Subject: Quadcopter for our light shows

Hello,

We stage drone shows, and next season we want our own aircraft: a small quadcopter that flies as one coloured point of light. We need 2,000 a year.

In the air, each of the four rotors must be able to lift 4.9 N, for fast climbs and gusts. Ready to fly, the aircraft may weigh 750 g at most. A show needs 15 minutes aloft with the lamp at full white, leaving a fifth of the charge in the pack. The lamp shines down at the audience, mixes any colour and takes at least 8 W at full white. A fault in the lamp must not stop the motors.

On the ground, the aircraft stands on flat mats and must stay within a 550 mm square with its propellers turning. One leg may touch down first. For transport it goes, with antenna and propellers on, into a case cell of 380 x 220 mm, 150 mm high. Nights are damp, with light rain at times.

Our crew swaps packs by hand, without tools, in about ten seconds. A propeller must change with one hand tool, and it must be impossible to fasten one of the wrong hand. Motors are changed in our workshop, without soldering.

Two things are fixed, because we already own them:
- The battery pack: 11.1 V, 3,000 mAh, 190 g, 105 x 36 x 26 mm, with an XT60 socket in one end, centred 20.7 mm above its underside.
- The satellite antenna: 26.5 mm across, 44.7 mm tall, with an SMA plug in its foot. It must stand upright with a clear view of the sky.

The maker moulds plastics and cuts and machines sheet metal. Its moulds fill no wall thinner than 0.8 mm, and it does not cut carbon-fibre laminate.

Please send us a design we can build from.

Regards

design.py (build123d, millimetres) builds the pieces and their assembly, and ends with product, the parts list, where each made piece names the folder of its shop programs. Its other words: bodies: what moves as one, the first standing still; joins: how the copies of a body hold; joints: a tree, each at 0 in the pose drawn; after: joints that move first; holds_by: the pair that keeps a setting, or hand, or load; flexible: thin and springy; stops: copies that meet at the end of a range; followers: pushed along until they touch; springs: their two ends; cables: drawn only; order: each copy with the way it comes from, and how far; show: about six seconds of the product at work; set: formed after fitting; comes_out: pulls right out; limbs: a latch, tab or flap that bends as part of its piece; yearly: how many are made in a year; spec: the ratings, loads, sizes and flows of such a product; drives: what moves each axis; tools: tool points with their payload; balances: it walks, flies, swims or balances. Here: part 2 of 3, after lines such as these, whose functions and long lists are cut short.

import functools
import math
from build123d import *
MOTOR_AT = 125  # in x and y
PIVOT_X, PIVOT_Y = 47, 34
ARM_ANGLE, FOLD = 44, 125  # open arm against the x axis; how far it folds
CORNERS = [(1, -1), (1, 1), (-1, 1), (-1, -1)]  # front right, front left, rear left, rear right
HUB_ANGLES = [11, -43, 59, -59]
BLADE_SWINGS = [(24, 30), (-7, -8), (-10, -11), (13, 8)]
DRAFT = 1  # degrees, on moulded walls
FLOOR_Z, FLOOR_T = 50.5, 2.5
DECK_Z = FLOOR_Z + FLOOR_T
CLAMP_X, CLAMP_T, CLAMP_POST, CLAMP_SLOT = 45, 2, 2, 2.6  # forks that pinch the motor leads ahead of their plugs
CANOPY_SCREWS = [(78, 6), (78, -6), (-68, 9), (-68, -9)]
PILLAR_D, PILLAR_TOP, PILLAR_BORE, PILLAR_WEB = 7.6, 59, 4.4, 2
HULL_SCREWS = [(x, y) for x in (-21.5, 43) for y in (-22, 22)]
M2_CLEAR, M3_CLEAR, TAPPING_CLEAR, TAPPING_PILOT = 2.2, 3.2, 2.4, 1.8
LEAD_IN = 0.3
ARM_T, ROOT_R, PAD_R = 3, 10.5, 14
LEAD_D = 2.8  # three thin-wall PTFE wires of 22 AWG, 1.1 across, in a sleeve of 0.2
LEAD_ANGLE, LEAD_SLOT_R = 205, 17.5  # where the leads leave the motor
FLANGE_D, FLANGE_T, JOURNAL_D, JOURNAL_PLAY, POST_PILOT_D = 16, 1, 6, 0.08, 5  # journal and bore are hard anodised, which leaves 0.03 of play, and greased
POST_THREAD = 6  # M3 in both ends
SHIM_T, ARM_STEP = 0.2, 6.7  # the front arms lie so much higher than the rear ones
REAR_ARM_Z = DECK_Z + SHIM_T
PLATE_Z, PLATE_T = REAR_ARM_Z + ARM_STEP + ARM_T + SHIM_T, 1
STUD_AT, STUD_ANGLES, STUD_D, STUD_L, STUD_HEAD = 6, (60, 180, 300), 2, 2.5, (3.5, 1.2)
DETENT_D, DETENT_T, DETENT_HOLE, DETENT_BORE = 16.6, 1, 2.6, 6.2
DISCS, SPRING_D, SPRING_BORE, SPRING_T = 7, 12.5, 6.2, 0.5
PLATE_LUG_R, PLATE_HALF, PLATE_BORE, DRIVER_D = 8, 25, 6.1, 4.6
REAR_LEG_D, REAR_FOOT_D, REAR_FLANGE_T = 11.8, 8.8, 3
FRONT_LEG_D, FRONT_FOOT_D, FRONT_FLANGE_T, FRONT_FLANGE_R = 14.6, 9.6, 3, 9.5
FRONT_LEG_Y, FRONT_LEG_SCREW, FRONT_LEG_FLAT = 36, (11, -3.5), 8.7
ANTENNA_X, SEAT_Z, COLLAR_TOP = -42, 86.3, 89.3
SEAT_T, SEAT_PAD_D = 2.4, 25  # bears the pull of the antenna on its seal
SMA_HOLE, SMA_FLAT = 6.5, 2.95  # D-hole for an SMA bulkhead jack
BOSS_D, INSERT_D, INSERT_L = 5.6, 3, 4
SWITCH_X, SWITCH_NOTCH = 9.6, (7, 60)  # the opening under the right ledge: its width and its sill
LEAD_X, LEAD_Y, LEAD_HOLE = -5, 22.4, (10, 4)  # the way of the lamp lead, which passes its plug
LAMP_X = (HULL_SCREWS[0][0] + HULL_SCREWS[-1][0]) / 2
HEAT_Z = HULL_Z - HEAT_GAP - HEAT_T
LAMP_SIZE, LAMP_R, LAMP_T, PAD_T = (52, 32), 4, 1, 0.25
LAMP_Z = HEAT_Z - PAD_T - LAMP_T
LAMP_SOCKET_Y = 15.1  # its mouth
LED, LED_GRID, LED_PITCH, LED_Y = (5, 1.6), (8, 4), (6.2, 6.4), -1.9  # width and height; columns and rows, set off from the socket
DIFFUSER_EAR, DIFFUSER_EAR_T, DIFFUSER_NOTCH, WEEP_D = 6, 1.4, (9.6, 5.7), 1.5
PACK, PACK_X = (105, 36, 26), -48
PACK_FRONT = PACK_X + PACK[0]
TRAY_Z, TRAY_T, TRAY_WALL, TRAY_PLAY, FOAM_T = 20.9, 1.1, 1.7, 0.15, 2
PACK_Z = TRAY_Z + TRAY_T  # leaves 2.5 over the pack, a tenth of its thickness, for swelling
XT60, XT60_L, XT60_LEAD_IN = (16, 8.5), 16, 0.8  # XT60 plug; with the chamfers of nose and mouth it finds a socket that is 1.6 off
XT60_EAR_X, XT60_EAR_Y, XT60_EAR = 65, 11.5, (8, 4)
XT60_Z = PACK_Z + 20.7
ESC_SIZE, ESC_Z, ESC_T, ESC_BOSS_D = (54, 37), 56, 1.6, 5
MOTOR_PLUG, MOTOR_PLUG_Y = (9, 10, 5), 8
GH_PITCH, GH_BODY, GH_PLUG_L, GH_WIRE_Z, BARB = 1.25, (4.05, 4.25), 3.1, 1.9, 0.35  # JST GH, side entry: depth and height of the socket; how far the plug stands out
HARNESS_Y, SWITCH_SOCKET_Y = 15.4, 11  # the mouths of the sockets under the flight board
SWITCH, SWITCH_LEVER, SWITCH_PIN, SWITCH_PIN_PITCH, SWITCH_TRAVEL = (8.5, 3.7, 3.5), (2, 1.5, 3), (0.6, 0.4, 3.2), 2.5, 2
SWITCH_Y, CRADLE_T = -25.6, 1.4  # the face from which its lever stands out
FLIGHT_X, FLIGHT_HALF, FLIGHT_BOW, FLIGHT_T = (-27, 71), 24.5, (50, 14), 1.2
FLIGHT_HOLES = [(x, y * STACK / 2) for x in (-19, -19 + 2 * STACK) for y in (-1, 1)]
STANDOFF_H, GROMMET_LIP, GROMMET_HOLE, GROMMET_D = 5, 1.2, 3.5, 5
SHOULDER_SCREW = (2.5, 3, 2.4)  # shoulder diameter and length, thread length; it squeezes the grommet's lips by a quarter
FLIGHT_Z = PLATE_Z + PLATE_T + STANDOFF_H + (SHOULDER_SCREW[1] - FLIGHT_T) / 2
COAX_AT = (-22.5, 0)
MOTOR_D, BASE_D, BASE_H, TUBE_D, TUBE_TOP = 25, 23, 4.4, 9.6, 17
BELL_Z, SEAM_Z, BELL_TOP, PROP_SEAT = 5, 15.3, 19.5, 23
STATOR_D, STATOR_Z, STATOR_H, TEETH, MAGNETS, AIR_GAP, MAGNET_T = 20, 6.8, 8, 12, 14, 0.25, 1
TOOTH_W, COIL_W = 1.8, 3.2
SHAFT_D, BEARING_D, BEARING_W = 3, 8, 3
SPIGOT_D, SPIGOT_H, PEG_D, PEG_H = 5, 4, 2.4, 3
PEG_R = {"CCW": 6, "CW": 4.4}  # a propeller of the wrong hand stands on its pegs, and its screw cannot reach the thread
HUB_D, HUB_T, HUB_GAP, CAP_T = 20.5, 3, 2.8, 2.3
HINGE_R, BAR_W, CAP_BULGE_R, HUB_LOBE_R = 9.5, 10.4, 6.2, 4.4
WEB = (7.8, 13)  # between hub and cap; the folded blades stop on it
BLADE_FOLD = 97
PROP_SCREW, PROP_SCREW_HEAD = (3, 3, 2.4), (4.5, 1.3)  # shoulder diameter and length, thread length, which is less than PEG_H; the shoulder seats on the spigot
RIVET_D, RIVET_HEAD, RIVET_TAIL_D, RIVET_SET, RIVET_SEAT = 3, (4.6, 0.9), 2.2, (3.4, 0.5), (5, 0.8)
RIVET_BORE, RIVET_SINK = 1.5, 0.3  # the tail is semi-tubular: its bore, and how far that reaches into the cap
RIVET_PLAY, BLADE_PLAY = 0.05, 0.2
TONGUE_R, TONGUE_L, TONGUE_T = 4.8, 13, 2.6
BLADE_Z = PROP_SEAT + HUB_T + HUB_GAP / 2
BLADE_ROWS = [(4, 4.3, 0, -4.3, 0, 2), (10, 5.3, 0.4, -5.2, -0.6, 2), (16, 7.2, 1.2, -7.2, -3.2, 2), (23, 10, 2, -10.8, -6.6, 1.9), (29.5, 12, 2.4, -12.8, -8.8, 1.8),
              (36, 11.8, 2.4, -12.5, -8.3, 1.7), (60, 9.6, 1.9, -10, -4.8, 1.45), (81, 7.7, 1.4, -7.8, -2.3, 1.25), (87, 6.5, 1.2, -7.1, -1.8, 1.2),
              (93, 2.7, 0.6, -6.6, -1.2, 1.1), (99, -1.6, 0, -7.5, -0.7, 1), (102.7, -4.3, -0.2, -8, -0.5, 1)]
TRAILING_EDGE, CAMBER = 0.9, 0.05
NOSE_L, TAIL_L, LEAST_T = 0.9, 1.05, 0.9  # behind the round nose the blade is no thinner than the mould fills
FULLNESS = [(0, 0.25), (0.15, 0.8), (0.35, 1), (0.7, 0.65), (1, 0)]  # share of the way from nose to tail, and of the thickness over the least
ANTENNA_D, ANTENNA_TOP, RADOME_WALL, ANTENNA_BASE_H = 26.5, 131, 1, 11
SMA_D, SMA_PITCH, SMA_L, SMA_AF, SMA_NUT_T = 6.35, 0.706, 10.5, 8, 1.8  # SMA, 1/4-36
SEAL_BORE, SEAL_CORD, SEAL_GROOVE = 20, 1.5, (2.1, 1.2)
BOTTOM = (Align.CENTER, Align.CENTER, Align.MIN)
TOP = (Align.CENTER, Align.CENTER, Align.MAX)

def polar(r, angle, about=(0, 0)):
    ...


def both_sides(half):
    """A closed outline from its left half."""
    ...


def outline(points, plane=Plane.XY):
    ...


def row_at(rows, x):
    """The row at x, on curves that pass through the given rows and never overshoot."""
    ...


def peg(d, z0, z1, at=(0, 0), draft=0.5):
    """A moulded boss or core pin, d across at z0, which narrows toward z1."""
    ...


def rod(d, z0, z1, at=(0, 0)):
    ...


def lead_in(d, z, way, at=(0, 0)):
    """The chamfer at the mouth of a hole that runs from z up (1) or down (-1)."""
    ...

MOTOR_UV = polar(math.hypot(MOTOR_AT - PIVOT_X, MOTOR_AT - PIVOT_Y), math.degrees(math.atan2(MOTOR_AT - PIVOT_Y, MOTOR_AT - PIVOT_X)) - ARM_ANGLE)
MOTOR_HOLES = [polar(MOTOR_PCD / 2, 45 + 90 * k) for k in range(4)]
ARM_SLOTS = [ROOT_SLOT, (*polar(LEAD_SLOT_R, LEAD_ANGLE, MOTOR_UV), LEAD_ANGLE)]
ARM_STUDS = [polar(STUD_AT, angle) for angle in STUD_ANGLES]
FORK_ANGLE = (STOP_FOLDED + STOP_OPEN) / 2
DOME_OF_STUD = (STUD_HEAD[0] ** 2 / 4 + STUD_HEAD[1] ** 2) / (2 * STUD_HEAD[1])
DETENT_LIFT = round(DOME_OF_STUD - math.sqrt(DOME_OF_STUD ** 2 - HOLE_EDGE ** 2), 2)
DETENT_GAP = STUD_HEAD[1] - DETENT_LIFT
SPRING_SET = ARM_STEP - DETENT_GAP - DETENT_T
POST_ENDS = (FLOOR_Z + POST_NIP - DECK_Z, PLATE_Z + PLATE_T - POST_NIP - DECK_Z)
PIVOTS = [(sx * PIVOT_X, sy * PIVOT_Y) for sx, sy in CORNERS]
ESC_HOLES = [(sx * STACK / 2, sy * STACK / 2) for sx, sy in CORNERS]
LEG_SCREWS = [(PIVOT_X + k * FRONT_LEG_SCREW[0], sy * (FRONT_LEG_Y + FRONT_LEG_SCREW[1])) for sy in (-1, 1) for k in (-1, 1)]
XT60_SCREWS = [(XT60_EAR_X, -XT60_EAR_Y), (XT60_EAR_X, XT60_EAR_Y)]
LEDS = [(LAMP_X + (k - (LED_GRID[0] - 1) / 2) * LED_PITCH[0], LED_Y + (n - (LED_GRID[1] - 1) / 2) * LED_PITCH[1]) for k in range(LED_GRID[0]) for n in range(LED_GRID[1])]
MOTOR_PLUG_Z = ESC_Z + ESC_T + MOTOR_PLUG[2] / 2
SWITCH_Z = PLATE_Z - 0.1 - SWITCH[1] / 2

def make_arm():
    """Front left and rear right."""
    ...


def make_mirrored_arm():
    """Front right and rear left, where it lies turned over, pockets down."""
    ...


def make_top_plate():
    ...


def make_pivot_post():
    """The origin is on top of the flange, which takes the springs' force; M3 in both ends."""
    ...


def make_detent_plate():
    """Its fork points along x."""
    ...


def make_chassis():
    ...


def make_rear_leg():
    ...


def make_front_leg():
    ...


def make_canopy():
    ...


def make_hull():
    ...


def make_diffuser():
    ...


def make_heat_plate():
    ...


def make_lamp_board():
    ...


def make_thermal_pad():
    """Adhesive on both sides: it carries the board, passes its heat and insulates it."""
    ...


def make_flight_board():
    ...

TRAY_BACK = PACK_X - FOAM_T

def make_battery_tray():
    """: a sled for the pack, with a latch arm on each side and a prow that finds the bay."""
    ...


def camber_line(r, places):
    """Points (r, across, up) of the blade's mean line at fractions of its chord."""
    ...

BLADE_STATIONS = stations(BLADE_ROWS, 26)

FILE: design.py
def blade_section(r):
    """One curve over the back, round the nose and along the face; the tail runs on from it to the blunt trailing edge."""
    _, lead_y, lead_z, trail_y, trail_z, thick = row_at(BLADE_ROWS, r)
    chord = math.hypot(lead_y - trail_y, lead_z - trail_z)
    nose, tail = min(NOSE_L / chord, 0.2), max(1 - TAIL_L / chord, 0.7)
    places, heights = zip((0, 0), (0.3 * nose, 0.7 * LEAST_T), *((nose + (tail - nose) * f, LEAST_T + (thick - LEAST_T) * g) for f, g in FULLNESS), (1, TRAILING_EDGE))
    upright = chord / (lead_y - trail_y) / 2
    upper, lower = ([(x, y, z + side * upright * t) for (x, y, z), t in zip(camber_line(r, places), heights)] for side in (1, -1))
    along = [0.06, *(0.15 + 0.85 * f for f, _ in FULLNESS)]
    curve = Edge.make_spline(upper[-2::-1] + lower[1:-1], parameters=[*(1 - f for f in along[::-1]), 1, *(1 + f for f in along)])
    corners = [lower[-2], lower[-1], upper[-1], upper[-2]]
    return Wire([curve, *(Edge.make_line(a, b) for a, b in zip(corners, corners[1:]))])


@functools.cache
def make_blade_ccw():
    with BuildPart() as blade:
        with BuildSketch():
            with Locations(((TONGUE_L - TONGUE_R) / 2, 0)):
                SlotOverall(TONGUE_L + TONGUE_R, 2 * TONGUE_R)
        extrude(amount=TONGUE_T / 2, both=True)
        chamfer(blade.edges().filter_by(Plane.XY), LEAD_IN)
        add(Solid.make_loft([blade_section(r) for r in BLADE_STATIONS]))
        add(rod(RIVET_D + BLADE_PLAY - RIVET_PLAY, -TONGUE_T, TONGUE_T), mode=Mode.SUBTRACT)
    return blade.part


def make_blade_cw():
    with BuildPart() as blade:
        add(mirror(make_blade_ccw(), Plane.XZ, mode=Mode.PRIVATE))
    return blade.part


HINGES = [(HINGE_R, 0), (-HINGE_R, 0)]


def keyed_hub(hand):
    web_top = HUB_T + HUB_GAP
    with BuildPart() as hub:
        with BuildSketch():
            Circle(HUB_D / 2)
            with Locations(*HINGES):
                Circle(HUB_LOBE_R)
            lean = math.degrees(math.acos((HUB_D / 2 - HUB_LOBE_R) / HINGE_R))
            add(outline(both_sides([polar(HUB_LOBE_R, 180 - lean, HINGES[1]), polar(HUB_D / 2, 180 - lean), polar(HUB_D / 2, lean), polar(HUB_LOBE_R, lean, HINGES[0])])))
        extrude(amount=HUB_T)
        chamfer(hub.faces().sort_by(Axis.Z)[-1].edges(), 0.4)
        with BuildSketch(Plane.XY.offset(HUB_T)):
            RectangleRounded(*WEB, 0.5)
        extrude(amount=HUB_GAP)
        for sy in (-1, 1):  # drive pegs, and the cores above them
            add(peg(PEG_D - 0.1, 0, -PEG_H, (0, sy * PEG_R[hand])))
            add(peg(2.2, web_top, HUB_T - 1, (0, sy * 4.6), DRAFT), mode=Mode.SUBTRACT)
        add([peg(SPIGOT_D + 0.15, 0, SPIGOT_H + 0.1), lead_in(SPIGOT_D + 0.15, 0, 1), rod(PROP_SCREW[0] + 0.1, 0, web_top)], mode=Mode.SUBTRACT)
        for at in HINGES:
            add([rod(RIVET_D + 0.1, 0, HUB_T, at), rod(RIVET_HEAD[0] + 0.3, 0, RIVET_HEAD[1] + 0.1, at)], mode=Mode.SUBTRACT)
    return hub.part


def make_hub_ccw():
    return keyed_hub("CCW")


def make_hub_cw():
    return keyed_hub("CW")


def make_hub_cap():
    with BuildPart() as cap:
        with BuildSketch() as plan:
            SlotCenterToCenter(2 * HINGE_R, BAR_W)
            Circle(CAP_BULGE_R)
            fillet([v for v in plan.vertices() if abs(v.X) < CAP_BULGE_R], 8)
        extrude(amount=CAP_T)
        fillet(cap.faces().sort_by(Axis.Z)[-1].edges(), 0.7)
        with Locations((0, 0, CAP_T)):
            CounterBoreHole((PROP_SCREW[0] + 0.1) / 2, PROP_SCREW_HEAD[0] / 2 + 0.15, HUB_T + HUB_GAP + CAP_T - SPIGOT_H - PROP_SCREW[1])
            with Locations(*HINGES):
                CounterBoreHole((RIVET_TAIL_D + 0.1) / 2, RIVET_SEAT[0] / 2, RIVET_SEAT[1])
    return cap.part


RIVET_SHOULDER = HUB_T + HUB_GAP - RIVET_HEAD[1] - 0.1
RIVET_GRIP = RIVET_SHOULDER + CAP_T - RIVET_SEAT[1]


def rivet_shank(tail_top):
    with BuildPart() as rivet:
        Cylinder(RIVET_HEAD[0] / 2, RIVET_HEAD[1], align=TOP)
        fillet(rivet.edges().group_by(Axis.Z)[0], 0.3)
        Cylinder((RIVET_D - RIVET_PLAY) / 2, RIVET_SHOULDER, align=BOTTOM)
        Cylinder(RIVET_TAIL_D / 2, tail_top, align=BOTTOM)
        add(rod(RIVET_BORE, RIVET_GRIP - RIVET_SINK, tail_top), mode=Mode.SUBTRACT)
    return rivet.part


def make_blade_rivet():
    """As set: the hollow tail is rolled over and draws the cap onto the shoulder, so the blade stays free."""
    with BuildPart() as rivet:
        add(rivet_shank(RIVET_GRIP))
        with Locations((0, 0, RIVET_GRIP)):
            Cylinder(RIVET_SET[0] / 2, RIVET_SET[1], align=BOTTOM)
            Cylinder(RIVET_BORE / 2, RIVET_SET[1], align=BOTTOM, mode=Mode.SUBTRACT)
        fillet(rivet.edges().group_by(Axis.Z)[-1], 0.4)
    return rivet.part


# ---------------------------------------------------------------- bought: motor

def make_motor_base():
    with BuildPart() as base:
        with BuildSketch():
            Circle(BASE_D / 2)
            with PolarLocations(BASE_D / 2, 4):
                RectangleRounded(9, 5, 2, mode=Mode.SUBTRACT)  # air, and the way out for the leads
            with Locations(*MOTOR_HOLES):
                Circle(1, mode=Mode.SUBTRACT)
        extrude(amount=BASE_H)
        Cylinder(TUBE_D / 2, TUBE_TOP, align=BOTTOM)
        add([rod(BEARING_D - 1.5, 0, TUBE_TOP), rod(BEARING_D, 0, BEARING_W + 0.4), rod(BEARING_D, TUBE_TOP - BEARING_W, TUBE_TOP)], mode=Mode.SUBTRACT)
    return base.part


def make_motor_stator():
    with BuildPart() as stator:
        with BuildSketch(Plane.XY.offset(STATOR_Z)):
            Circle(STATOR_D / 2)
            Circle(STATOR_D / 2 - 0.7, mode=Mode.SUBTRACT)
            with PolarLocations(STATOR_D / 2, TEETH, 180 / TEETH):
                Rectangle(3, 1.2, mode=Mode.SUBTRACT)
            with PolarLocations(STATOR_D / 2 - 2.6, TEETH):
                Rectangle(4.4, TOOTH_W)
            Circle(TUBE_D / 2 + 1)
            Circle(TUBE_D / 2, mode=Mode.SUBTRACT)
        extrude(amount=STATOR_H)
    return stator.part


def make_motor_winding():
    with BuildPart() as winding:
        with PolarLocations(STATOR_D / 2 - 2.45, TEETH):
            with Locations((0, 0, STATOR_Z + STATOR_H / 2)):
                Box(3, COIL_W, STATOR_H + 2.6)
                Box(3, TOOTH_W + 0.1, STATOR_H + 0.1, mode=Mode.SUBTRACT)
        with BuildSketch(Plane.XY.offset(STATOR_Z - 1.5)):  # the links between the coils
            Circle(TUBE_D / 2 + 2)
            Circle(TUBE_D / 2 + 1, mode=Mode.SUBTRACT)
        extrude(amount=1)
    return winding.part


def make_motor_bearing():
    with BuildPart() as bearing:
        Cylinder(BEARING_D / 2, BEARING_W, align=BOTTOM)
        for z in (0, BEARING_W - 0.3):  # the shields lie back between the rings
            add(rod(BEARING_D - 1.4, z, z + 0.3) - rod(SHAFT_D + 1.4, z, z + 0.3), mode=Mode.SUBTRACT)
        Hole(SHAFT_D / 2 + 0.01)
    return bearing.part


RING_BORE = STATOR_D + 2 * (AIR_GAP + MAGNET_T)


def make_motor_magnets():
    with BuildPart() as magnets:
        with BuildSketch(Plane.XY.offset(STATOR_Z - 0.3)):
            Circle(RING_BORE / 2)
            Circle(STATOR_D / 2 + AIR_GAP, mode=Mode.SUBTRACT)
            with PolarLocations(RING_BORE / 2 - 1.2, MAGNETS):
                Rectangle(2, 0.8, mode=Mode.SUBTRACT)
        extrude(amount=STATOR_H + 0.6)
    return magnets.part


def make_motor_bell():
    with BuildPart() as bell:
        with BuildSketch(Plane.XZ):
            r = MOTOR_D / 2
            Polygon((RING_BORE / 2, BELL_Z), (r - 0.2, BELL_Z), (r, BELL_Z + 0.2), (r, SEAM_Z - 0.25), (r - 0.25, SEAM_Z), (r, SEAM_Z + 0.25), (r, BELL_TOP - 0.4), (r - 0.4, BELL_TOP),
                    (SHAFT_D / 2, BELL_TOP), (SHAFT_D / 2, TUBE_TOP), (SHAFT_D / 2 + 0.7, TUBE_TOP), (SHAFT_D / 2 + 1.7, BELL_TOP - 1.3), (RING_BORE / 2, BELL_TOP - 1.3), align=None)
        revolve(axis=Axis.Z)
        with BuildSketch(Plane.XY.offset(BELL_TOP)):
            with PolarLocations(7.5, 3):
                SlotOverall(9, 4.5, rotation=90)  # three spokes between
        extrude(amount=-1.3, mode=Mode.SUBTRACT)
    return bell.part


def make_motor_top(hand):
    with BuildPart() as top:
        with Locations((0, 0, BELL_TOP)):
            Cylinder(MOTOR_D / 2 - 0.2, PROP_SEAT - BELL_TOP - 0.6, align=BOTTOM)
        fillet(top.edges().group_by(Axis.Z)[-1], 1.4)
        add(rod(HUB_D, BELL_TOP + 1.6, PROP_SEAT), mode=Mode.SUBTRACT)
        add([rod(2 * max(PEG_R.values()) + PEG_D + 2, BELL_TOP, PROP_SEAT), rod(SPIGOT_D, BELL_TOP, PROP_SEAT + SPIGOT_H)])
        chamfer(top.edges().group_by(Axis.Z)[-1], LEAD_IN)
        with BuildSketch(Plane.XY.offset(BELL_TOP)):
            with PolarLocations(9.25, 6):
                SlotOverall(3.6, 1.4, rotation=90)  # cooling air
        extrude(amount=1.6, mode=Mode.SUBTRACT)
        add([rod(2, PROP_SEAT - 2, PROP_SEAT + SPIGOT_H), *(rod(PEG_D, BELL_TOP, PROP_SEAT, (0, sy * PEG_R[hand])) for sy in (-1, 1))], mode=Mode.SUBTRACT)
    return top.part


def make_motor_shaft():
    with BuildPart() as shaft:
        add(rod(SHAFT_D, -1.4, BELL_TOP))
        add(rod(SHAFT_D, -0.65, 0) - rod(2.3, -0.65, 0), mode=Mode.SUBTRACT)
    return shaft.part


def make_motor_washer():
    with BuildPart() as washer:
        Cylinder(2.2, 0.38, align=BOTTOM)
        Hole(SHAFT_D / 2)
    return washer.part


def make_motor_clip():
    with BuildPart() as clip:
        with BuildSketch():
            Circle(3)
            Circle(2.3 / 2, mode=Mode.SUBTRACT)
            with Locations((2, 0)):
                Rectangle(4, 1.9, mode=Mode.SUBTRACT)
        extrude(amount=-0.6)
    return clip.part


# ---------------------------------------------------------------- bought: antenna, battery, speed controller

def make_antenna_radome():
    height = ANTENNA_TOP - SEAT_Z
    with BuildPart() as radome:
        Cylinder(ANTENNA_D / 2, height, align=BOTTOM)
        chamfer(radome.edges().group_by(Axis.Z)[-1], 1.3)
        Cylinder(ANTENNA_D / 2 - RADOME_WALL, height - 2, align=BOTTOM, mode=Mode.SUBTRACT)
    return radome.part


def make_antenna_base():
    """With the amplifier inside, and the SMA plug recessed in its foot."""
    with BuildPart() as base:
        Cylinder(ANTENNA_D / 2 - RADOME_WALL, ANTENNA_BASE_H, align=BOTTOM)
        middle, (width, depth) = SEAL_BORE + SEAL_CORD, SEAL_GROOVE
        add([rod(11, 0, SMA_NUT_T + 0.7), rod(SMA_D, 0, SMA_L - SEAT_T + 0.6), rod(middle + width, 0, depth) - rod(middle - width, 0, depth)], mode=Mode.SUBTRACT)
    return base.part


def make_antenna_helix():
    """Four helical strips on a rolled film."""
    height, r = ANTENNA_TOP - SEAT_Z - ANTENNA_BASE_H - 3, ANTENNA_D / 2 - RADOME_WALL - 1.5
    with BuildSketch() as section:
        Circle(r)
        with PolarLocations(r, 4):
            Rectangle(1.2, 2)
        Circle(r - 0.3, mode=Mode.SUBTRACT)
    with BuildPart() as helix:
        add(Solid.extrude_linear_with_rotation(section.face(), (0, 0, 0), (0, 0, height), 150))
    return helix.part


def make_sma_jack():
    """Right-angle bulkhead jack; the origin is on the inside of the panel."""
    with BuildPart() as jack:
        add(rod(SMA_D, 0, SMA_L))
        with Locations((0, -SMA_FLAT + 0.05, 0)):
            Box(SMA_D, 1, SMA_L, align=(Align.CENTER, Align.MAX, Align.MIN), mode=Mode.SUBTRACT)
        add(rod(4.6, SMA_L - 2, SMA_L), mode=Mode.SUBTRACT)
        with BuildSketch():
            RegularPolygon(SMA_AF / 2, 6, major_radius=False)
        extrude(amount=-2)
        Box(6, 6, 11, align=TOP)
        with Locations(Location((3, 0, -8), (0, 90, 0))):
            Cylinder(1.5, 4, align=BOTTOM)
    return jack.part


def make_seal():
    with BuildPart() as seal:
        Torus((SEAL_BORE + SEAL_CORD) / 2, SEAL_CORD / 2)
    return seal.part


def xt60_section(play=0.0, x=0.0):
    """The keyed XT60 outline, across x."""
    w, h, key = XT60[0] / 2 - 1.25 + play, XT60[1] / 2 - 1.25 + play, 2 + 0.6 * play
    return outline([(-w, -h), (w - key, -h), (w, -h + key), (w, h - key), (w - key, h), (-w, h)], Plane.YZ.offset(x))


def make_battery():
    with BuildPart() as pack:
        Box(*PACK, align=(Align.MAX, Align.CENTER, Align.MIN))
        fillet(pack.edges().filter_by(Axis.X), 2.5)
        chamfer(pack.faces().filter_by(Axis.X).edges(), 0.6)
        nose = [xt60_section(play, x).outer_wire() for play, x in ((0, 0), (0, 7 - 1.5 * XT60_LEAD_IN), (-XT60_LEAD_IN, 7))]
        add(Pos(0, 0, XT60_Z - PACK_Z) * Solid.make_loft(nose, ruled=True))
    return pack.part


def make_battery_plug():
    """Fixed XT60 that hangs from two ears on the deck; the origin is the middle of its mouth."""
    deck, (ear_l, ear_t) = DECK_Z - XT60_Z, XT60_EAR
    with BuildPart() as plug:
        Box(XT60_L, *XT60, align=(Align.MIN, Align.CENTER, Align.CENTER))
        for x, y in XT60_SCREWS:
            with Locations((x - PACK_FRONT, math.copysign(XT60[0] / 2 - 1.2, y), 0)):
                Box(ear_l, 2.4, deck + ear_t, align=BOTTOM)
            with Locations((x - PACK_FRONT, y - math.copysign(0.5, y), deck)):
                Box(ear_l, 2 * (XT60_EAR_Y - XT60[0] / 2), ear_t, align=BOTTOM)
            add(rod(2, deck, deck + ear_t, (x - PACK_FRONT, y)), mode=Mode.SUBTRACT)
        mouth = [xt60_section(play, x).outer_wire() for play, x in ((0.1 + XT60_LEAD_IN, 0), (0.1, 1.5 * XT60_LEAD_IN), (0.1, 7.5))]
        add(Solid.make_loft(mouth, ruled=True), mode=Mode.SUBTRACT)
    return plug.part


def make_foam_pad():
    with BuildPart() as pad:
        Box(FOAM_T + 1, PACK[1] - 6, PACK[2] - 6, align=(Align.MIN, Align.CENTER, Align.CENTER))
    return pad.part


def gh_width(ways):
    return (ways - 1) * GH_PITCH + 2.5


def make_gh_socket(ways):
    """JST GH, side entry. It stands on z = 0 with its mouth at y = 0, toward +y; the plug's barb catches in the window on top."""
    depth, height = GH_BODY
    with BuildPart() as socket:
        Box(gh_width(ways) + 2, depth, height, align=(Align.CENTER, Align.MAX, Align.MIN))
        with Locations((0, 0, 0.5)):
            Box(gh_width(ways) + 0.1, 2.6, height - 1.1, align=(Align.CENTER, Align.MAX, Align.MIN), mode=Mode.SUBTRACT)
        with Locations((0, -0.9, height)):
            Box(2.4, 1.5, 1, align=(Align.CENTER, Align.MAX, Align.MAX), mode=Mode.SUBTRACT)
    return socket.part


def make_gh_plug(ways):
    """In the socket's coordinates."""
    top = GH_BODY[1] - 0.65
    with BuildPart() as plug:
        with Locations((0, -2.6, 0.5)):
            Box(gh_width(ways), 2.6 + GH_PLUG_L, top - 0.5, align=(Align.CENTER, Align.MIN, Align.MIN))
        with Locations((0, -2.6, top - 1)):  # frees the latch
            Box(gh_width(ways), 4.2, 0.5, align=(Align.CENTER, Align.MIN, Align.MIN), mode=Mode.SUBTRACT)
        extrude(outline([(-2.3, top), (-0.95, top), (-0.95, top + BARB + 0.05)], Plane.YZ), 1.1, both=True)
        with Locations((0, 0.4, top)):
            Box(2.2, 1.4, 0.6, align=(Align.CENTER, Align.MIN, Align.MIN))
    return plug.part


def make_lamp_led():
    """It stands on z = 0 and shines up; its driver is inside."""
    side, height = LED
    with BuildPart() as led:
        Box(side, side, height, align=BOTTOM)
        with Locations((0, 0, height)):
            Cylinder(0.42 * side, 0.2, align=TOP, mode=Mode.SUBTRACT)
    return led.part


def make_switch_body():
    """The pins stand down from z = 0; the lever stands up, and slides along x."""
    length, width, height = SWITCH
    with BuildPart() as body:
        Box(length - 0.4, width - 0.4, height, align=BOTTOM)
        with Locations((0, 0, height)):
            Box(length, width, height - 0.8, align=TOP)  # the steel frame
            Box(SWITCH_LEVER[0] + SWITCH_TRAVEL + 0.2, SWITCH_LEVER[1] + 0.2, 1, align=TOP, mode=Mode.SUBTRACT)
        with GridLocations(SWITCH_PIN_PITCH, 0, 3, 1):
            Box(*SWITCH_PIN, align=TOP)
    return body.part


def make_switch_lever():
    with BuildPart() as lever:
        with Locations((-SWITCH_TRAVEL / 2, 0, SWITCH[2] - 0.95)):
            Box(*SWITCH_LEVER[:2], SWITCH_LEVER[2] + 0.95, align=BOTTOM)
    return lever.part


def make_speed_controller():
    with BuildPart() as esc:
        with BuildSketch():
            RectangleRounded(*ESC_SIZE, 3)
            with Locations(*ESC_HOLES):
                Circle(TAPPING_CLEAR / 2, mode=Mode.SUBTRACT)
        extrude(amount=ESC_T)
        with Locations(*((sx * 13, sy * 7) for sx, sy in CORNERS)):  # six transistors for each motor
            with GridLocations(4.2, 4.2, 3, 2):
                Box(3.3, 3.3, 1, align=TOP)
        with Locations((0, 0, ESC_T)):
            with Locations(*((sx * 13.5, sy * 8) for sx, sy in CORNERS)):  # their controllers
                Box(4, 4, 0.9, align=BOTTOM)
            with Locations(Location((LEAD_X, -HARNESS_Y, 0), (0, 0, 180))):
                add(make_gh_socket(10))
            with Locations((4, -2), (4, 2)):  # battery pads
                Box(5, 3, 0.8, align=BOTTOM)
            with Locations(Location((-6, 0, 2.4), (90, 0, 0)), Location((0, 14, 2.4), (0, 90, 0))):  # bulk capacitors
                Cylinder(2.5, 11)
            with Locations(*((sx * (ESC_SIZE[0] / 2 - 4), sy * MOTOR_PLUG_Y) for sx, sy in CORNERS)):  # motor sockets
                Box(8, MOTOR_PLUG[1], MOTOR_PLUG[2], align=BOTTOM)
            with Locations(*((sx * (ESC_SIZE[0] / 2 - 2.5), sy * MOTOR_PLUG_Y, MOTOR_PLUG[2] / 2) for sx, sy in CORNERS)):
                Box(5, MOTOR_PLUG[1] - 1.6, MOTOR_PLUG[2] - 1.6, mode=Mode.SUBTRACT)
            with Locations(*((sx * (ESC_SIZE[0] / 2 - 1.5), sy * MOTOR_PLUG_Y, MOTOR_PLUG[2]) for sx, sy in CORNERS)):  # catches of the latches
                Box(1.4, 2.4, BARB + 0.2, align=BOTTOM)
    return esc.part


def make_motor_plug():
    """With a latch on top, whose barb drops behind the socket's catch."""
    top = MOTOR_PLUG[2] / 2
    with BuildPart() as plug:
        Box(*MOTOR_PLUG, align=(Align.MIN, Align.CENTER, Align.CENTER))
        chamfer(plug.edges().filter_by(Axis.X), 1)
        Box(4.8, MOTOR_PLUG[1] - 1.7, MOTOR_PLUG[2] - 1.7, align=(Align.MAX, Align.CENTER, Align.CENTER))
        under = top + BARB + 0.25
        latch = [(-3.8, under), (-2.9, under - BARB), (-2.25, under - BARB), (-2.25, under), (4, under), (4, top), (5, top), (5, under), (8, under), (8, under + 0.8), (-3.8, under + 0.8)]
        extrude(outline(latch, Plane.XZ), 1.5, both=True)
    return plug.part


# ---------------------------------------------------------------- bought: fasteners

def make_screw(d, length, head_d, head_h, crown=0.2, socket=None):
    """A cap or button screw with a hexagon socket, or a pan head with a cross."""
    with BuildPart() as screw:
        Cylinder(head_d / 2, head_h, align=BOTTOM)
        fillet(screw.edges().group_by(Axis.Z)[-1], crown)
        Cylinder(d / 2, length, align=TOP)
        chamfer(screw.edges().group_by(Axis.Z)[0], 0.12 * d)
        with BuildSketch(Plane.XY.offset(head_h)):
            if socket:
                RegularPolygon(socket / 2, 6, major_radius=False)
            else:
                Rectangle(d, d / 4)
                Rectangle(d / 4, d)
        extrude(amount=-0.55 * head_h, mode=Mode.SUBTRACT)
    return screw.part


def make_shoulder_screw(sizes, head):
    d, shoulder, threaded = sizes
    with BuildPart() as screw:
        add(make_screw(2, shoulder + threaded, *head, socket=1.5))
        Cylinder(d / 2, shoulder, align=TOP)
    return screw.part

def make_nut(d, across_flats, height):
    with BuildPart() as nut:
        with BuildSketch():
            RegularPolygon(across_flats / 2, 6, major_radius=False)
            Circle(d / 2, mode=Mode.SUBTRACT)
        extrude(amount=height)
    return nut.part


def make_ring(outside, bore, z0, z1):
    with BuildPart() as ring:
        add(rod(outside, z0, z1))
        Hole(bore / 2)
    return ring.part


def make_disc_spring():
    """The stack as fitted: an outer edge stands on z = 0, an inner edge is on top."""
    step, inner, outer, land = SPRING_SET / DISCS, SPRING_BORE / 2, SPRING_D / 2, 0.2
    with BuildPart() as spring:
        with BuildSketch(Plane.XZ):
            for k in range(DISCS):
                foot, top, z = *((outer, inner), (inner, outer))[k % 2], k * step
                way = math.copysign(land, top - foot)
                add(outline([(foot, z), (foot + way, z), (top, z + step - SPRING_T), (top, z + step), (top - way, z + step), (foot, z + SPRING_T)]))
        revolve(axis=Axis.Z)
    return spring.part


def make_detent_stud():
    with BuildPart() as stud:
        with Locations((0, 0, STUD_HEAD[1] - DOME_OF_STUD)):
            Sphere(DOME_OF_STUD)
        split(bisect_by=Plane.XY)
        Cylinder(STUD_D / 2, STUD_L, align=TOP)
        chamfer(stud.edges().group_by(Axis.Z)[0], 0.2)
    return stud.part


def make_grommet():
    with BuildPart() as grommet:
        Cylinder(GROMMET_D / 2, FLIGHT_T + 2 * GROMMET_LIP, align=BOTTOM)
        add(make_ring(GROMMET_D, GROMMET_HOLE, GROMMET_LIP, GROMMET_LIP + FLIGHT_T), mode=Mode.SUBTRACT)
        Hole(SHOULDER_SCREW[0] / 2)
    return grommet.part


# ---------------------------------------------------------------- places

def arm_z(sx):
    """The underside of a front or rear arm."""
    return REAR_ARM_Z + (ARM_STEP if sx > 0 else 0)


def mirrored(angle, sx, sy):
    x, y = polar(1, angle)
    return math.degrees(math.atan2(sy * y, sx * x))


OVER = Rot(180, 0, 0)
ARMS = [Pos(sx * PIVOT_X, sy * PIVOT_Y, arm_z(sx) + ARM_T / 2) * Rot(0, 0, mirrored(ARM_ANGLE, sx, sy)) * Rot(0 if sx == sy else 180, 0, 0) for sx, sy in CORNERS]
SHAFTS = [Pos(sx * MOTOR_AT, sy * MOTOR_AT, arm_z(sx) + ARM_T) for sx, sy in CORNERS]
STATORS = [shaft * Rot(0, 0, mirrored(ARM_ANGLE + LEAD_ANGLE, *corner)) for shaft, corner in zip(SHAFTS, CORNERS)]
ROTORS = [shaft * Rot(0, 0, angle) for shaft, angle in zip(SHAFTS, HUB_ANGLES)]
BLADES = [[rotor * Rot(0, 0, 180 * k) * Pos(HINGE_R, 0, BLADE_Z) * Rot(0, 0, swing) for k, swing in enumerate(swings)] for rotor, swings in zip(ROTORS, BLADE_SWINGS)]
CAP_Z = PROP_SEAT + HUB_T + HUB_GAP
ANTENNA = Pos(ANTENNA_X, 0, SEAT_Z)
# The face of each arm that carries its studs, with z toward its springs: down at the front, up at the rear
STUD_FACES = [Pos(sx * PIVOT_X, sy * PIVOT_Y, arm_z(sx) + (0 if sx > 0 else ARM_T)) * Rot(0, 0, mirrored(FORK_ANGLE, sx, sy)) * Rot(180 if sx > 0 else 0, 0, 0) for sx, sy in CORNERS]
STUDS = [Pos(*tuple((arm * Pos(u, v)).position)[:2], face.position.Z) * Location((0, 0, 0), face.orientation) for arm, face in zip(ARMS, STUD_FACES) for u, v in ARM_STUDS]
HANGING = Rot(0, 180, 0)
HARNESS_ENDS = [Pos(LEAD_X, -HARNESS_Y, ESC_Z + ESC_T) * Rot(0, 0, 180), Pos(LEAD_X, -HARNESS_Y, FLIGHT_Z) * OVER]
LAMP_LEAD_ENDS = [Pos(LEAD_X, LAMP_SOCKET_Y, LAMP_Z) * HANGING, Pos(LEAD_X, HARNESS_Y, FLIGHT_Z) * HANGING]
SWITCH_LEAD_END = Pos(SWITCH_X, -SWITCH_SOCKET_Y, FLIGHT_Z) * OVER
SWITCH_PLACE = Pos(SWITCH_X, SWITCH_Y + SWITCH[2], SWITCH_Z) * Rot(90, 0, 0)

if __name__ == "__main__":
    arm, mirrored_arm, post, rear_leg, front_leg = make_arm(), make_mirrored_arm(), make_pivot_post(), make_rear_leg(), make_front_leg()
    hub_ccw, hub_cw, hub_cap, rivet, blade_ccw, blade_cw = make_hub_ccw(), make_hub_cw(), make_hub_cap(), make_blade_rivet(), make_blade_ccw(), make_blade_cw()
    base, stator, winding, bearing, magnets = make_motor_base(), make_motor_stator(), make_motor_winding(), make_motor_bearing(), make_motor_magnets()
    bell, top_ccw, top_cw, shaft, washer, clip = make_motor_bell(), make_motor_top("CCW"), make_motor_top("CW"), make_motor_shaft(), make_motor_washer(), make_motor_clip()
    m2x6, m2x10 = (make_screw(2, length, 3.8, 2, socket=1.5) for length in (6, 10))
    pan_m2x3, shoulder_screw, propeller_screw = make_screw(2, 3, 4, 1.6, 0.8), make_shoulder_screw(SHOULDER_SCREW, (4.5, 2)), make_shoulder_screw(PROP_SCREW, PROP_SCREW_HEAD)
    tapping_short, tapping_long = (make_screw(2.2, length, 4.2, 1.8, 0.8) for length in (6.5, 9.5))
    m3x6, large_washer, plain_washer = make_screw(3, 6, 5.7, 1.65, 1.4, socket=2), make_ring(9, M3_CLEAR, 0, 0.8), make_ring(7, M3_CLEAR, 0, 0.5)
    disc_spring, shim, insert = make_disc_spring(), make_ring(FLANGE_D, PLATE_BORE, 0, SHIM_T), make_ring(INSERT_D, 2, -INSERT_L, 0)
    detent_plate, stud = make_detent_plate(), make_detent_stud()
    standoff, grommet, motor_plug = make_nut(2, 4, STANDOFF_H), make_grommet(), make_motor_plug()
    harness_plug, lamp_socket, lamp_plug, lamp_led = make_gh_plug(10), make_gh_socket(6), make_gh_plug(6), make_lamp_led()
    plate_top = PLATE_Z + PLATE_T
    assembly = Compound(children=[
        Location() * make_chassis(),  # Chassis-1
        Location() * make_canopy(),  # Canopy-1
        Location() * make_hull(),  # Hull-1
        Pos(0, 0, PLATE_Z) * make_top_plate(),  # Top plate-1
        *[place * arm for place in ARMS[1::2]],  # Arm
        *[place * mirrored_arm for place in ARMS[::2]],  # Mirrored arm
        *[place * stud for place in STUDS],  # Detent stud
        *[Pos(x, y, DECK_Z) * post for x, y in PIVOTS],  # Pivot post
        *[Pos(x, y, z) * shim for z in (DECK_Z, PLATE_Z - SHIM_T) for x, y in PIVOTS],  # Shim
        *[face * Pos(0, 0, DETENT_GAP + DETENT_T / 2) * detent_plate for face in STUD_FACES],  # Detent plate
        *[face * Pos(0, 0, ARM_STEP) * OVER * disc_spring for face in STUD_FACES],  # Disc spring
        *[Pos(x, y, plate_top) * large_washer for x, y in PIVOTS],  # Pivot washer
        *[Pos(x, y, plate_top + 0.8) * m3x6 for x, y in PIVOTS],  # Pivot screw
        *[Pos(x, y, FLOOR_Z) * OVER * plain_washer for x, y in PIVOTS],  # Post washer
        *[Pos(x, y, FLOOR_Z - 0.5) * OVER * m3x6 for x, y in PIVOTS],  # Post screw
        *[Pos(PIVOT_X, sy * FRONT_LEG_Y) * Rot(0, 0, 90 - 90 * sy) * front_leg for sy in (-1, 1)],  # Front leg
        *[Pos(x, y, FLOOR_Z - FRONT_FLANGE_T) * OVER * m2x6 for x, y in LEG_SCREWS],  # Leg screw
        *[Pos(x, y, FLOOR_Z) * OVER * insert for x, y in LEG_SCREWS],  # Leg insert
        *[place * Pos(0, 0, -REAR_ARM_Z - ARM_T) * rear_leg for place in STATORS[2:]],  # Rear leg
        *[place * Pos(x, y, -ARM_T) * OVER * m2x6 for place in STATORS[:2] for x, y in MOTOR_HOLES],  # Front motor screw
        *[place * Pos(x, y, -ARM_T - REAR_FLANGE_T) * OVER * m2x10 for place in STATORS[2:] for x, y in MOTOR_HOLES],  # Rear motor screw
        *[place * base for place in STATORS],  # Motor base
        *[place * stator for place in STATORS],  # Motor stator
        *[place * winding for place in STATORS],  # Motor winding
        *[place * Pos(0, 0, z) * bearing for place in STATORS for z in (0.4, TUBE_TOP - BEARING_W)],  # Motor bearing
        *[place * bell for place in ROTORS],  # Motor bell
        *[place * magnets for place in ROTORS],  # Motor magnets
        *[place * top_ccw for place in ROTORS[::2]],  # Motor top CCW
        *[place * top_cw for place in ROTORS[1::2]],  # Motor top CW
        *[place * shaft for place in ROTORS],  # Motor shaft
        *[place * washer for place in ROTORS],  # Motor washer
        *[place * clip for place in ROTORS],  # Motor clip
        *[place * Pos(0, 0, PROP_SEAT) * hub_ccw for place in ROTORS[::2]],  # Hub CCW
        *[place * Pos(0, 0, PROP_SEAT) * hub_cw for place in ROTORS[1::2]],  # Hub CW
        *[place * Pos(0, 0, CAP_Z) * hub_cap for place in ROTORS],  # Hub cap
        *[place * Pos(x, y, CAP_Z - RIVET_SHOULDER) * rivet for place in ROTORS for x, y in HINGES],  # Blade rivet
        *[place * Pos(0, 0, PROP_SEAT + SPIGOT_H + PROP_SCREW[1]) * propeller_screw for place in ROTORS],  # Propeller screw
        *[place * blade_ccw for place in BLADES[0] + BLADES[2]],  # Blade CCW
        *[place * blade_cw for place in BLADES[1] + BLADES[3]],  # Blade CW
        ANTENNA * make_antenna_radome(),  # Antenna radome-1
        ANTENNA * make_antenna_base(),  # Antenna base-1
        ANTENNA * Pos(0, 0, ANTENNA_BASE_H) * make_antenna_helix(),  # Antenna helix-1
        ANTENNA * Pos(0, 0, SEAL_GROOVE[1] / 2) * make_seal(),  # Antenna seal-1
        ANTENNA * Pos(0, 0, -SEAT_T) * make_sma_jack(),  # Antenna jack-1
        ANTENNA * make_nut(SMA_D, SMA_AF, SMA_NUT_T),  # Jack nut-1
        *[Pos(x, y, PILLAR_TOP) * OVER * insert for x, y in CANOPY_SCREWS],  # Insert
        *[Pos(x, y, PILLAR_TOP - PILLAR_WEB) * OVER * m2x6 for x, y in CANOPY_SCREWS],  # Canopy screw
        *[Pos(x, y, DECK_Z) * tapping_long for x, y in HULL_SCREWS],  # Hull screw
        Pos(0, 0, ESC_Z) * make_speed_controller(),  # Speed controller-1
        *[Pos(x, y, ESC_Z + ESC_T) * tapping_short for x, y in ESC_HOLES],  # Controller screw
        *[Pos(sx * ESC_SIZE[0] / 2, sy * MOTOR_PLUG_Y, MOTOR_PLUG_Z) * Rot(0, 0, 90 - 90 * sx) * motor_plug for sx, sy in CORNERS],  # Motor plug
        Pos(0, 0, FLIGHT_Z) * make_flight_board(),  # Flight board-1
        *[Pos(x, y, plate_top) * standoff for x, y in FLIGHT_HOLES],  # Standoff
        *[Pos(x, y, PLATE_Z) * OVER * pan_m2x3 for x, y in FLIGHT_HOLES],  # Standoff screw
        *[Pos(x, y, FLIGHT_Z - GROMMET_LIP) * grommet for x, y in FLIGHT_HOLES],  # Grommet
        *[Pos(x, y, plate_top + STANDOFF_H + SHOULDER_SCREW[1]) * shoulder_screw for x, y in FLIGHT_HOLES],  # Board screw
        HARNESS_ENDS[1] * make_gh_socket(10),  # Harness socket-1
        *[place * harness_plug for place in HARNESS_ENDS],  # Harness plug
        *[place * lamp_socket for place in LAMP_LEAD_ENDS],  # Lamp socket
        *[place * lamp_plug for place in LAMP_LEAD_ENDS],  # Lamp plug
        SWITCH_LEAD_END * make_gh_socket(2),  # Switch socket-1
        SWITCH_LEAD_END * make_gh_plug(2),  # Switch plug-1
        SWITCH_PLACE * make_switch_body(),  # Switch body-1
        SWITCH_PLACE * make_switch_lever(),  # Switch lever-1
        Pos(LAMP_X, 0, HEAT_Z) * make_heat_plate(),  # Heat plate-1
        Pos(LAMP_X, 0, HEAT_Z - PAD_T) * make_thermal_pad(),  # Thermal pad-1
        Pos(LAMP_X, 0, LAMP_Z + LAMP_T) * OVER * make_lamp_board(),  # Lamp board-1
        *[Pos(x, y, LAMP_Z) * HANGING * lamp_led for x, y in LEDS],  # Lamp LED
        Pos(LAMP_X, 0, 0) * make_diffuser(),  # Diffuser-1
        *[Pos(x, y, HEAT_Z - DIFFUSER_EAR_T) * OVER * tapping_long for x, y in HULL_SCREWS],  # Lamp screw
        Location() * make_battery_tray(),  # Battery tray-1
        Pos(PACK_FRONT, 0, PACK_Z) * make_battery(),  # Battery-1
        Pos(TRAY_BACK - 0.1, 0, PACK_Z + PACK[2] / 2) * make_foam_pad(),  # Foam pad-1
        Pos(PACK_FRONT, 0, XT60_Z) * make_battery_plug(),  # Battery plug-1
        *[Pos(x, y, FLOOR_Z) * OVER * m2x6 for x, y in XT60_SCREWS],  # Plug screw
    ])


# ---------------------------------------------------------------- product

def thread(d, pitch, z0, z1, at=(0, 0), male=False):
    return {"male": male, "d": d, "pitch": pitch, "from": [*at, z0], "to": [*at, z1]}


def copies(name, *numbers):
    return [f"{name}-{n}" for n in numbers]


def point(place, x=0.0, y=0.0, z=0.0):
    return [round(v, 2) for v in (place * Pos(x, y, z)).position]


def heading(place, x, y, z):
    return [round(b - a, 2) for a, b in zip(point(place), point(place, x, y, z))]


UP, DOWN, FOUR = [0, 0, 1], [0, 0, -1], (1, 2, 3, 4)
SIDES = ["front right", "front left", "rear left", "rear right"]
MOTOR = "brushless outrunner motor 2008, 1400 KV, 3S, 11 A 120 W, 3 mm shaft, with keyed propeller seat"
HELIX = "active helix GNSS antenna L1 L2, 3.3 V, SMA plug"
POWER_SWITCH = "slide switch SPDT, 8.5 x 3.7, 2 mm travel, lever 3"
CONNECTOR = {"material": "PA6", "finish": "#e8e2cf plastic"}
NYLON = {"material": "PA6-GF30", "finish": "#1c1d21 plastic"}
ALLOY = {"material": "aluminium 6061-T6", "finish": "black anodised"}
WHITE = {"material": "PC-ABS", "finish": "#eeeeea plastic"}


def arm_copy(n):
    return f"{'Mirrored arm' if n % 2 else 'Arm'}-{1 + (n > 2)}"


def motor_fixed(n):
    return [*(f"Motor {part}-{n}" for part in ("base", "stator", "winding")), *copies("Motor bearing", 2 * n - 1, 2 * n)]


def handed(name, n):
    return f"{name} {'CCW' if n % 2 else 'CW'}-{1 + (n > 2)}"


def motor_turning(n):
    return [handed("Motor top", n), *(f"Motor {part}-{n}" for part in ("bell", "magnets", "shaft", "washer", "clip"))]


def studs(n):
    return copies("Detent stud", 3 * n - 2, 3 * n - 1, 3 * n)


def motor_screws(n):
    return copies("Front motor screw" if n < 3 else "Rear motor screw", *range((n - 1) % 2 * 4 + 1, (n - 1) % 2 * 4 + 5))


def rear_leg_of(n):
    return [f"Rear leg-{n - 2}"] if n > 2 else []


def blade_copy(n, k):
    return f"Blade {'CCW' if n % 2 else 'CW'}-{2 * (n > 2) + k + 1}"


def stowed(n):
    """Rotor and blade angles for folding: the hub along the arm, both blades turned away from the body."""
    hand, side = CORNERS[n - 1][0] * CORNERS[n - 1][1], SIDES[n - 1]
    return {f"rotor {side}": round(mirrored(ARM_ANGLE, *CORNERS[n - 1]) - HUB_ANGLES[n - 1]),
            f"blade {side} 1": -hand * 85 - BLADE_SWINGS[n - 1][0], f"blade {side} 2": hand * 85 - BLADE_SWINGS[n - 1][1]}


def folded(n):
    return FOLD * CORNERS[n - 1][0] * CORNERS[n - 1][1]


def joints_of(n):
    side, ahead = SIDES[n - 1], 5 - n  # a rear arm folds under the front arm of its side
    first = stowed(n) if n < 3 else {**stowed(ahead), f"arm {SIDES[ahead - 1]}": folded(ahead), **stowed(n)}
    return [{"name": f"arm {side}", "type": "hinge", "on": "body", "moves": f"arm {side}", "at": point(ARMS[n - 1]), "axis": UP, "range": sorted([0, folded(n)]), "after": first,
             "holds_by": [f"Detent plate-{n}", studs(n)[0]], "lifted": n > 2},
            {"name": f"detent {side}", "type": "slide", "on": "body", "moves": f"detent {side}", "at": point(STUD_FACES[n - 1], z=DETENT_GAP), "axis": heading(STUD_FACES[n - 1], 0, 0, 1),
             "range": [0, DETENT_LIFT + 0.1]},
            {"name": f"rotor {side}", "type": "hinge", "on": f"arm {side}", "moves": f"rotor {side}", "at": point(SHAFTS[n - 1]), "axis": UP},
            *({"name": f"blade {side} {k + 1}", "type": "hinge", "on": f"rotor {side}", "moves": f"blade {side} {k + 1}", "at": point(BLADES[n - 1][k]), "axis": UP,
               "range": [-BLADE_FOLD - swing, BLADE_FOLD - swing], "holds_by": "load"} for k, swing in enumerate(BLADE_SWINGS[n - 1]))]


# The slack of the motor leads, as places and directions that are mirrored to each corner
FRONT_LOOP = [((63, 5, MOTOR_PLUG_Z + 2), (1, 0, 0.3)), ((72, 14, PLATE_Z + 2), (0, 1, 0.1))]
REAR_LOOP = [((55, 5.5, MOTOR_PLUG_Z + 1), (1, -0.3, 0.3)), ((62, 5.5, PLATE_Z + 2), (0.5, 0.4, 0.7)), ((63, 14, PLATE_Z + 4.5), (-0.1, 1, 0))]


def motor_lead(n):
    """Three leads in one sleeve: from the plug through the fork that grips them and a loop that gives what folding takes, round the pivot,
    down through the arm, along its underside, up again and into the motor. Their crimped contacts pass both slots and then click into the plug."""
    (sx, sy), link = CORNERS[n - 1], f"arm {SIDES[n - 1]}"
    plan = Pos(*PIVOTS[n - 1], arm_z(sx) + ARM_T / 2) * Rot(0, 0, mirrored(ARM_ANGLE, sx, sy))
    clear = (ARM_T + LEAD_D) / 2 + 0.1

    def on_arm(at, z, angle, rise=0.0):
        x, y = polar(1, angle)
        return [link, point(plan, at[0], sx * sy * at[1], z), heading(plan, x, sx * sy * y, rise)]

    (*root, root_angle), (*tip, tip_angle) = ARM_SLOTS
    loop = [["body", [sx * x, sy * y, z], [sx * dx, sy * dy, dz]] for (x, y, z), (dx, dy, dz) in (FRONT_LOOP if sx > 0 else REAR_LOOP)]
    return {"d": LEAD_D, "finish": "black rubber", "through": [
        ["body", [sx * (ESC_SIZE[0] / 2 + MOTOR_PLUG[0]), sy * MOTOR_PLUG_Y, MOTOR_PLUG_Z], [sx, 0, 0]],
        ["body", [sx * (CLAMP_X + CLAMP_T), sy * MOTOR_PLUG_Y, MOTOR_PLUG_Z], [sx, 0, 0]],
        *loop,
        ["body", [sx * 58.5, sy * 29, arm_z(sx) + ARM_T / 2 + clear + 1], [0, sy, -0.1]],
        on_arm(polar(-7.5, root_angle, root), clear, root_angle + 15), on_arm(root, 0, root_angle, -1.3), on_arm(polar(7.5, root_angle, root), -clear - 0.6, root_angle - 10),
        on_arm((60, 1), -clear, 0), on_arm(polar(7.5, tip_angle, tip), -clear - 0.6, tip_angle + 170), on_arm(tip, 0, tip_angle + 180, 1.3),
        on_arm(polar(BASE_D / 2 - 4, LEAD_ANGLE, MOTOR_UV), clear + 0.6, tip_angle + 180)]}


def battery_lead(sy, colour):
    """Soldered to plug and speed controller on the bench."""
    return {"d": 2.6, "finish": f"{colour} rubber", "through": [["body", [XT60_EAR_X + 5, sy * 3.6, XT60_Z + XT60[1] / 2], [-0.2, 0, 1]], ["body", [56, sy * 1.4, ESC_Z + 2.5], [-1, 0, 0]],
                                                               ["body", [20, sy * 1.4, ESC_Z + 3.8], [-1, 0, 0]], ["body", [5, sy * 2, ESC_Z + ESC_T + 2], [-1, 0, -0.1]]]}


def ribbon(ways, ends, between):
    """The wires of a JST GH lead from one plug to the other: two for plus, two for minus, then signals. between: (y, z, direction) along its way."""
    (_, y0, z0), (_, y1, z1) = (point(end, 0, GH_PLUG_L, GH_WIRE_Z) for end in ends)
    way = [(y0, z0, heading(ends[0], 0, 1, 0)), *between, (y1, z1, heading(ends[1], 0, -1, 0))]
    return [{"d": 0.8, "finish": f"{('red', 'black', 'white')[min(k // 2, 2)]} rubber",
             "through": [["body", [round(LEAD_X + (k - (ways - 1) / 2) * GH_PITCH, 2), y, z], toward] for y, z, toward in way]} for k in range(ways)]


def switch_wire(k):
    pin, contact = point(SWITCH_PLACE, k * SWITCH_PIN_PITCH, 0, -2.4), point(SWITCH_LEAD_END, (k - 0.5) * GH_PITCH, GH_PLUG_L, GH_WIRE_Z)
    return {"d": 0.8, "finish": "white rubber", "through": [["body", pin, [0, 0.6, 1]], ["body", [pin[0], pin[1] + 1.6, PLATE_Z + PLATE_T], [0, 0.1, 1]], ["body", contact, [0, 1, 0]]]}


def coaxial_lead():
    """One loop under the antenna, so that the canopy can be lifted to the plug."""
    loop = [["body", [*(round(v, 1) for v in polar(15, angle, (ANTENNA_X, 0))), FLIGHT_Z + 4], [round(v, 2) for v in (*polar(1, angle + 90), 0)]] for angle in (60, 135, 210, 285)]
    return {"d": 1.1, "finish": "black rubber", "through": [["body", [ANTENNA_X + 7, 0, SEAT_Z - SEAT_T - 8], [1, 0, 0]], *loop, ["body", [*COAX_AT, FLIGHT_Z + FLIGHT_T + 1.6], [0.3, 1, -0.1]]]}


def put(what, way, travel):
    return {"put": what if isinstance(what, list) else [what], "from": way, "travel": travel}


def arm_steps(n):
    return {"group": f"arm {n}", "steps": [{"put": [arm_copy(n)]}, put(studs(n), DOWN if n < 3 else UP, 8), put(motor_fixed(n) + motor_turning(n), UP, 30),
                                           *(put(leg, DOWN, 20) for leg in rear_leg_of(n)), put(motor_screws(n), DOWN, 60)]}


def propeller_steps(n):
    """Its blades come from one cavity and are paired within 0.01 g, which leaves 0.1 N of unbalance in hover."""
    return {"group": f"propeller {n}", "steps": [{"put": [handed("Hub", n)]}, put([blade_copy(n, 0), blade_copy(n, 1)], UP, 20), put(f"Hub cap-{n}", UP, 10), put(copies("Blade rivet", 2 * n - 1, 2 * n), DOWN, 15)]}


FLIGHT_SOCKETS = ["Harness socket-1", "Lamp socket-2", "Switch socket-1"]
LAMP_LEDS = copies("Lamp LED", *range(1, len(LEDS) + 1))
LATCHES = {"latch left": 1, "latch right": -1}
SPIN = {f"rotor {side}": (1, -1)[k % 2] for k, side in enumerate(SIDES)}
STRAIGHT = {f"blade {side} {k + 1}": -swing for side, swings in zip(SIDES, BLADE_SWINGS) for k, swing in enumerate(swings)}

product = {
    "name": "Light-show quadcopter",
    "yearly": 2000,
    "balances": True,
    "pieces": {
        "Chassis": {"folder": "chassis", **NYLON},
        "Canopy": {"folder": "canopy", "material": "PC-ABS", "finish": "#0a6fd6 plastic"},
        "Hull": {"folder": "hull", **WHITE},
        "Battery tray": {"folder": "battery_tray", **WHITE},
        "Diffuser": {"folder": "diffuser", "material": "PC", "finish": "#f6f6f4 plastic"},  # opal: it passes the light
        "Top plate": {"folder": "top_plate", **ALLOY},
        "Arm": {"folder": "arm", **ALLOY},
        "Mirrored arm": {"folder": "mirrored_arm", **ALLOY},
        "Pivot post": {"folder": "pivot_post", "material": "aluminium 6061-T6", "finish": "black anodised", "threads": [thread(3, 0.5, POST_ENDS[0], POST_ENDS[0] + POST_THREAD), thread(3, 0.5, POST_ENDS[1], POST_ENDS[1] - POST_THREAD)]},
        "Detent plate": {"folder": "detent_plate", "material": "spring steel", "finish": "blackened steel"},  # hardened strip, greased
        "Front leg": {"folder": "front_leg", **NYLON},
        "Rear leg": {"folder": "rear_leg", **NYLON},
        "Hub CCW": {"folder": "hub_ccw", **NYLON},
        "Hub CW": {"folder": "hub_cw", **NYLON},
        "Hub cap": {"folder": "hub_cap", **NYLON},
        "Blade CCW": {"folder": "blade_ccw", "material": "PA6-GF30", "finish": "#1b1f2a plastic"},
        "Blade CW": {"folder": "blade_cw", "material": "PA6-GF30", "finish": "#1b1f2a plastic"},
        "Blade rivet": {"folder": "blade_rivet", "material": "stainless steel 304", "finish": "stainless steel", "set": True},
        "Heat plate": {"folder": "heat_plate", "material": "aluminium 5052-H32", "finish": "aluminium"},
        "Lamp board": {"folder": "lamp_board", "material": "FR4", "finish": "white"},
        "Flight board": {"folder": "flight_board", "material": "FR4", "finish": "green"},
        "Motor base": {"bought": MOTOR, "material": "aluminium", "finish": "black anodised", "grams": 3.6, "threads": [thread(2, 0.4, 0, BASE_H, at) for at in MOTOR_HOLES]},
        "Motor stator": {"bought": MOTOR, "material": "silicon steel", "finish": "steel", "grams": 6},
        "Motor winding": {"bought": MOTOR, "material": "copper", "finish": "copper", "grams": 4.2},
        "Motor bearing": {"bought": MOTOR, "material": "bearing steel", "finish": "steel", "grams": 0.7},
        "Motor bell": {"bought": MOTOR, "material": "aluminium and steel", "finish": "aluminium", "grams": 6.2},
        "Motor magnets": {"bought": MOTOR, "material": "neodymium", "finish": "nickel", "grams": 4.8},
        **{f"Motor top {hand}": {"bought": MOTOR, "material": "aluminium", "finish": "black anodised", "grams": 2.6, "threads": [thread(2, 0.4, PROP_SEAT + SPIGOT_H, PROP_SEAT - 2)]} for hand in PEG_R},
        "Motor shaft": {"bought": MOTOR, "material": "hardened steel", "finish": "steel", "grams": 1.1},
        "Motor washer": {"bought": MOTOR, "material": "brass", "finish": "brass", "grams": 0.03},
        "Motor clip": {"bought": MOTOR, "material": "spring steel", "finish": "blackened steel", "grams": 0.1},
        "Antenna radome": {"bought": HELIX, "material": "ASA", "finish": "#17181b plastic", "grams": 5},
        "Antenna base": {"bought": HELIX, "material": "brass and ASA", "finish": "black plastic", "grams": 13, "threads": [thread(SMA_D, SMA_PITCH, SMA_NUT_T + 0.7, SMA_L - SEAT_T + 0.6)]},
        "Antenna helix": {"bought": HELIX, "material": "copper on polyimide", "finish": "copper", "grams": 2},
        "Antenna seal": {"bought": "ORING 20x1.5"},
        "Antenna jack": {"bought": "SMA bulkhead jack, right angle, 50 ohm, with U.FL lead", "material": "brass", "finish": "gold", "grams": 3.5, "threads": [thread(SMA_D, SMA_PITCH, SEAT_T, SMA_L, male=True)]},
        "Jack nut": {"bought": "SMA panel nut 1/4-36", "material": "brass", "finish": "gold", "grams": 0.4, "threads": [thread(SMA_D, SMA_PITCH, 0, SMA_NUT_T)]},
        "Speed controller": {"bought": "four-in-one brushless speed controller 4 x 20 A, 3S to 4S, with current sensor, bulk capacitors and latching sockets", "material": "FR4", "finish": "#20304a plastic", "grams": 15},
        "Motor plug": {"bought": "latching three-pole plug, 3 mm pitch, crimp contacts, 12 A", "material": "PA6", "finish": "black plastic", "grams": 1},
        "Harness socket": {"bought": "JST GH socket SM10B-GHS-TB, side entry", **CONNECTOR, "grams": 0.35},
        "Harness plug": {"bought": "JST GH plug GHR-10V-S", **CONNECTOR, "grams": 0.25},
        "Lamp socket": {"bought": "JST GH socket SM06B-GHS-TB, side entry", **CONNECTOR, "grams": 0.25},
        "Lamp plug": {"bought": "JST GH plug GHR-06V-S", **CONNECTOR, "grams": 0.15},
        "Switch socket": {"bought": "JST GH socket SM02B-GHS-TB, side entry", **CONNECTOR, "grams": 0.12},
        "Switch plug": {"bought": "JST GH plug GHR-02V-S", **CONNECTOR, "grams": 0.06},
        "Switch body": {"bought": POWER_SWITCH, "material": "zinc steel", "finish": "blackened steel", "grams": 0.24},
        "Switch lever": {"bought": POWER_SWITCH, "material": "pom", "finish": "black plastic", "grams": 0.04},
        "Lamp LED": {"bought": "addressable LED 5 x 5 x 1.6, red green blue white, 5 V, 15 mA a colour, with built-in driver", "material": "PA6", "finish": "#f4f2e4 plastic", "grams": 0.08},
        "Thermal pad": {"bought": "thermal pad 53 x 33 x 0.25, adhesive on both sides, 1.5 W/mK, insulating 3 kV", "material": "silicone", "finish": "white rubber", "grams": 0.8},
        "Battery": {"bought": "lithium polymer battery pack 3S 11.1 V 3000 mAh 15C, with protection board, thermistor and XT60 socket", "material": "lithium polymer cells", "finish": "#202024 plastic", "grams": 190},
        "Battery plug": {"bought": "XT60 plug with mounting ears, 30 A, 60 A peak", "material": "PA6", "finish": "yellow plastic", "grams": 5,
                         "threads": [thread(2, 0.4, DECK_Z - XT60_Z, DECK_Z - XT60_Z + XT60_EAR[1], (x - PACK_FRONT, y)) for x, y in XT60_SCREWS]},
        "Foam pad": {"bought": "self-adhesive foam pad 30 x 20 x 3", "material": "foam", "finish": "black rubber", "grams": 0.2},
        "Grommet": {"bought": "silicone board grommet M2, for a 3.5 mm hole", "material": "silicone", "finish": "blue rubber", "grams": 0.06},
        "Standoff": {"bought": "hexagon standoff M2 x 5, female-female, 4 across flats, brass", "material": "brass", "finish": "brass", "grams": 0.49,
                     "threads": [thread(2, 0.4, 0, STANDOFF_H / 2), thread(2, 0.4, STANDOFF_H, STANDOFF_H / 2)]},
        "Disc spring": {"bought": "stack of 7 disc springs DIN 2093 B, 12.5 x 6.2 x 0.5, in series, 293 N", "material": "spring steel 51CrV4", "finish": "blackened steel", "grams": 2.5, "flexible": True},
        "Shim": {"bought": "hardened shim washer 6.1 x 16 x 0.2", "material": "spring steel", "finish": "steel", "grams": 0.27},
        "Detent stud": {"bought": "grooved pin 2 x 2.5, round head, ISO 8746, case-hardened", "material": "hardened steel", "finish": "zinc steel", "grams": 0.11},
        "Pivot screw": {"bought": "ISO7380 M3x6 with locking patch"},
        "Pivot washer": {"bought": "large or penny washer ISO7093 M3, 9 x 0.8, zinc steel", "material": "mild steel", "finish": "zinc steel", "grams": 0.35},
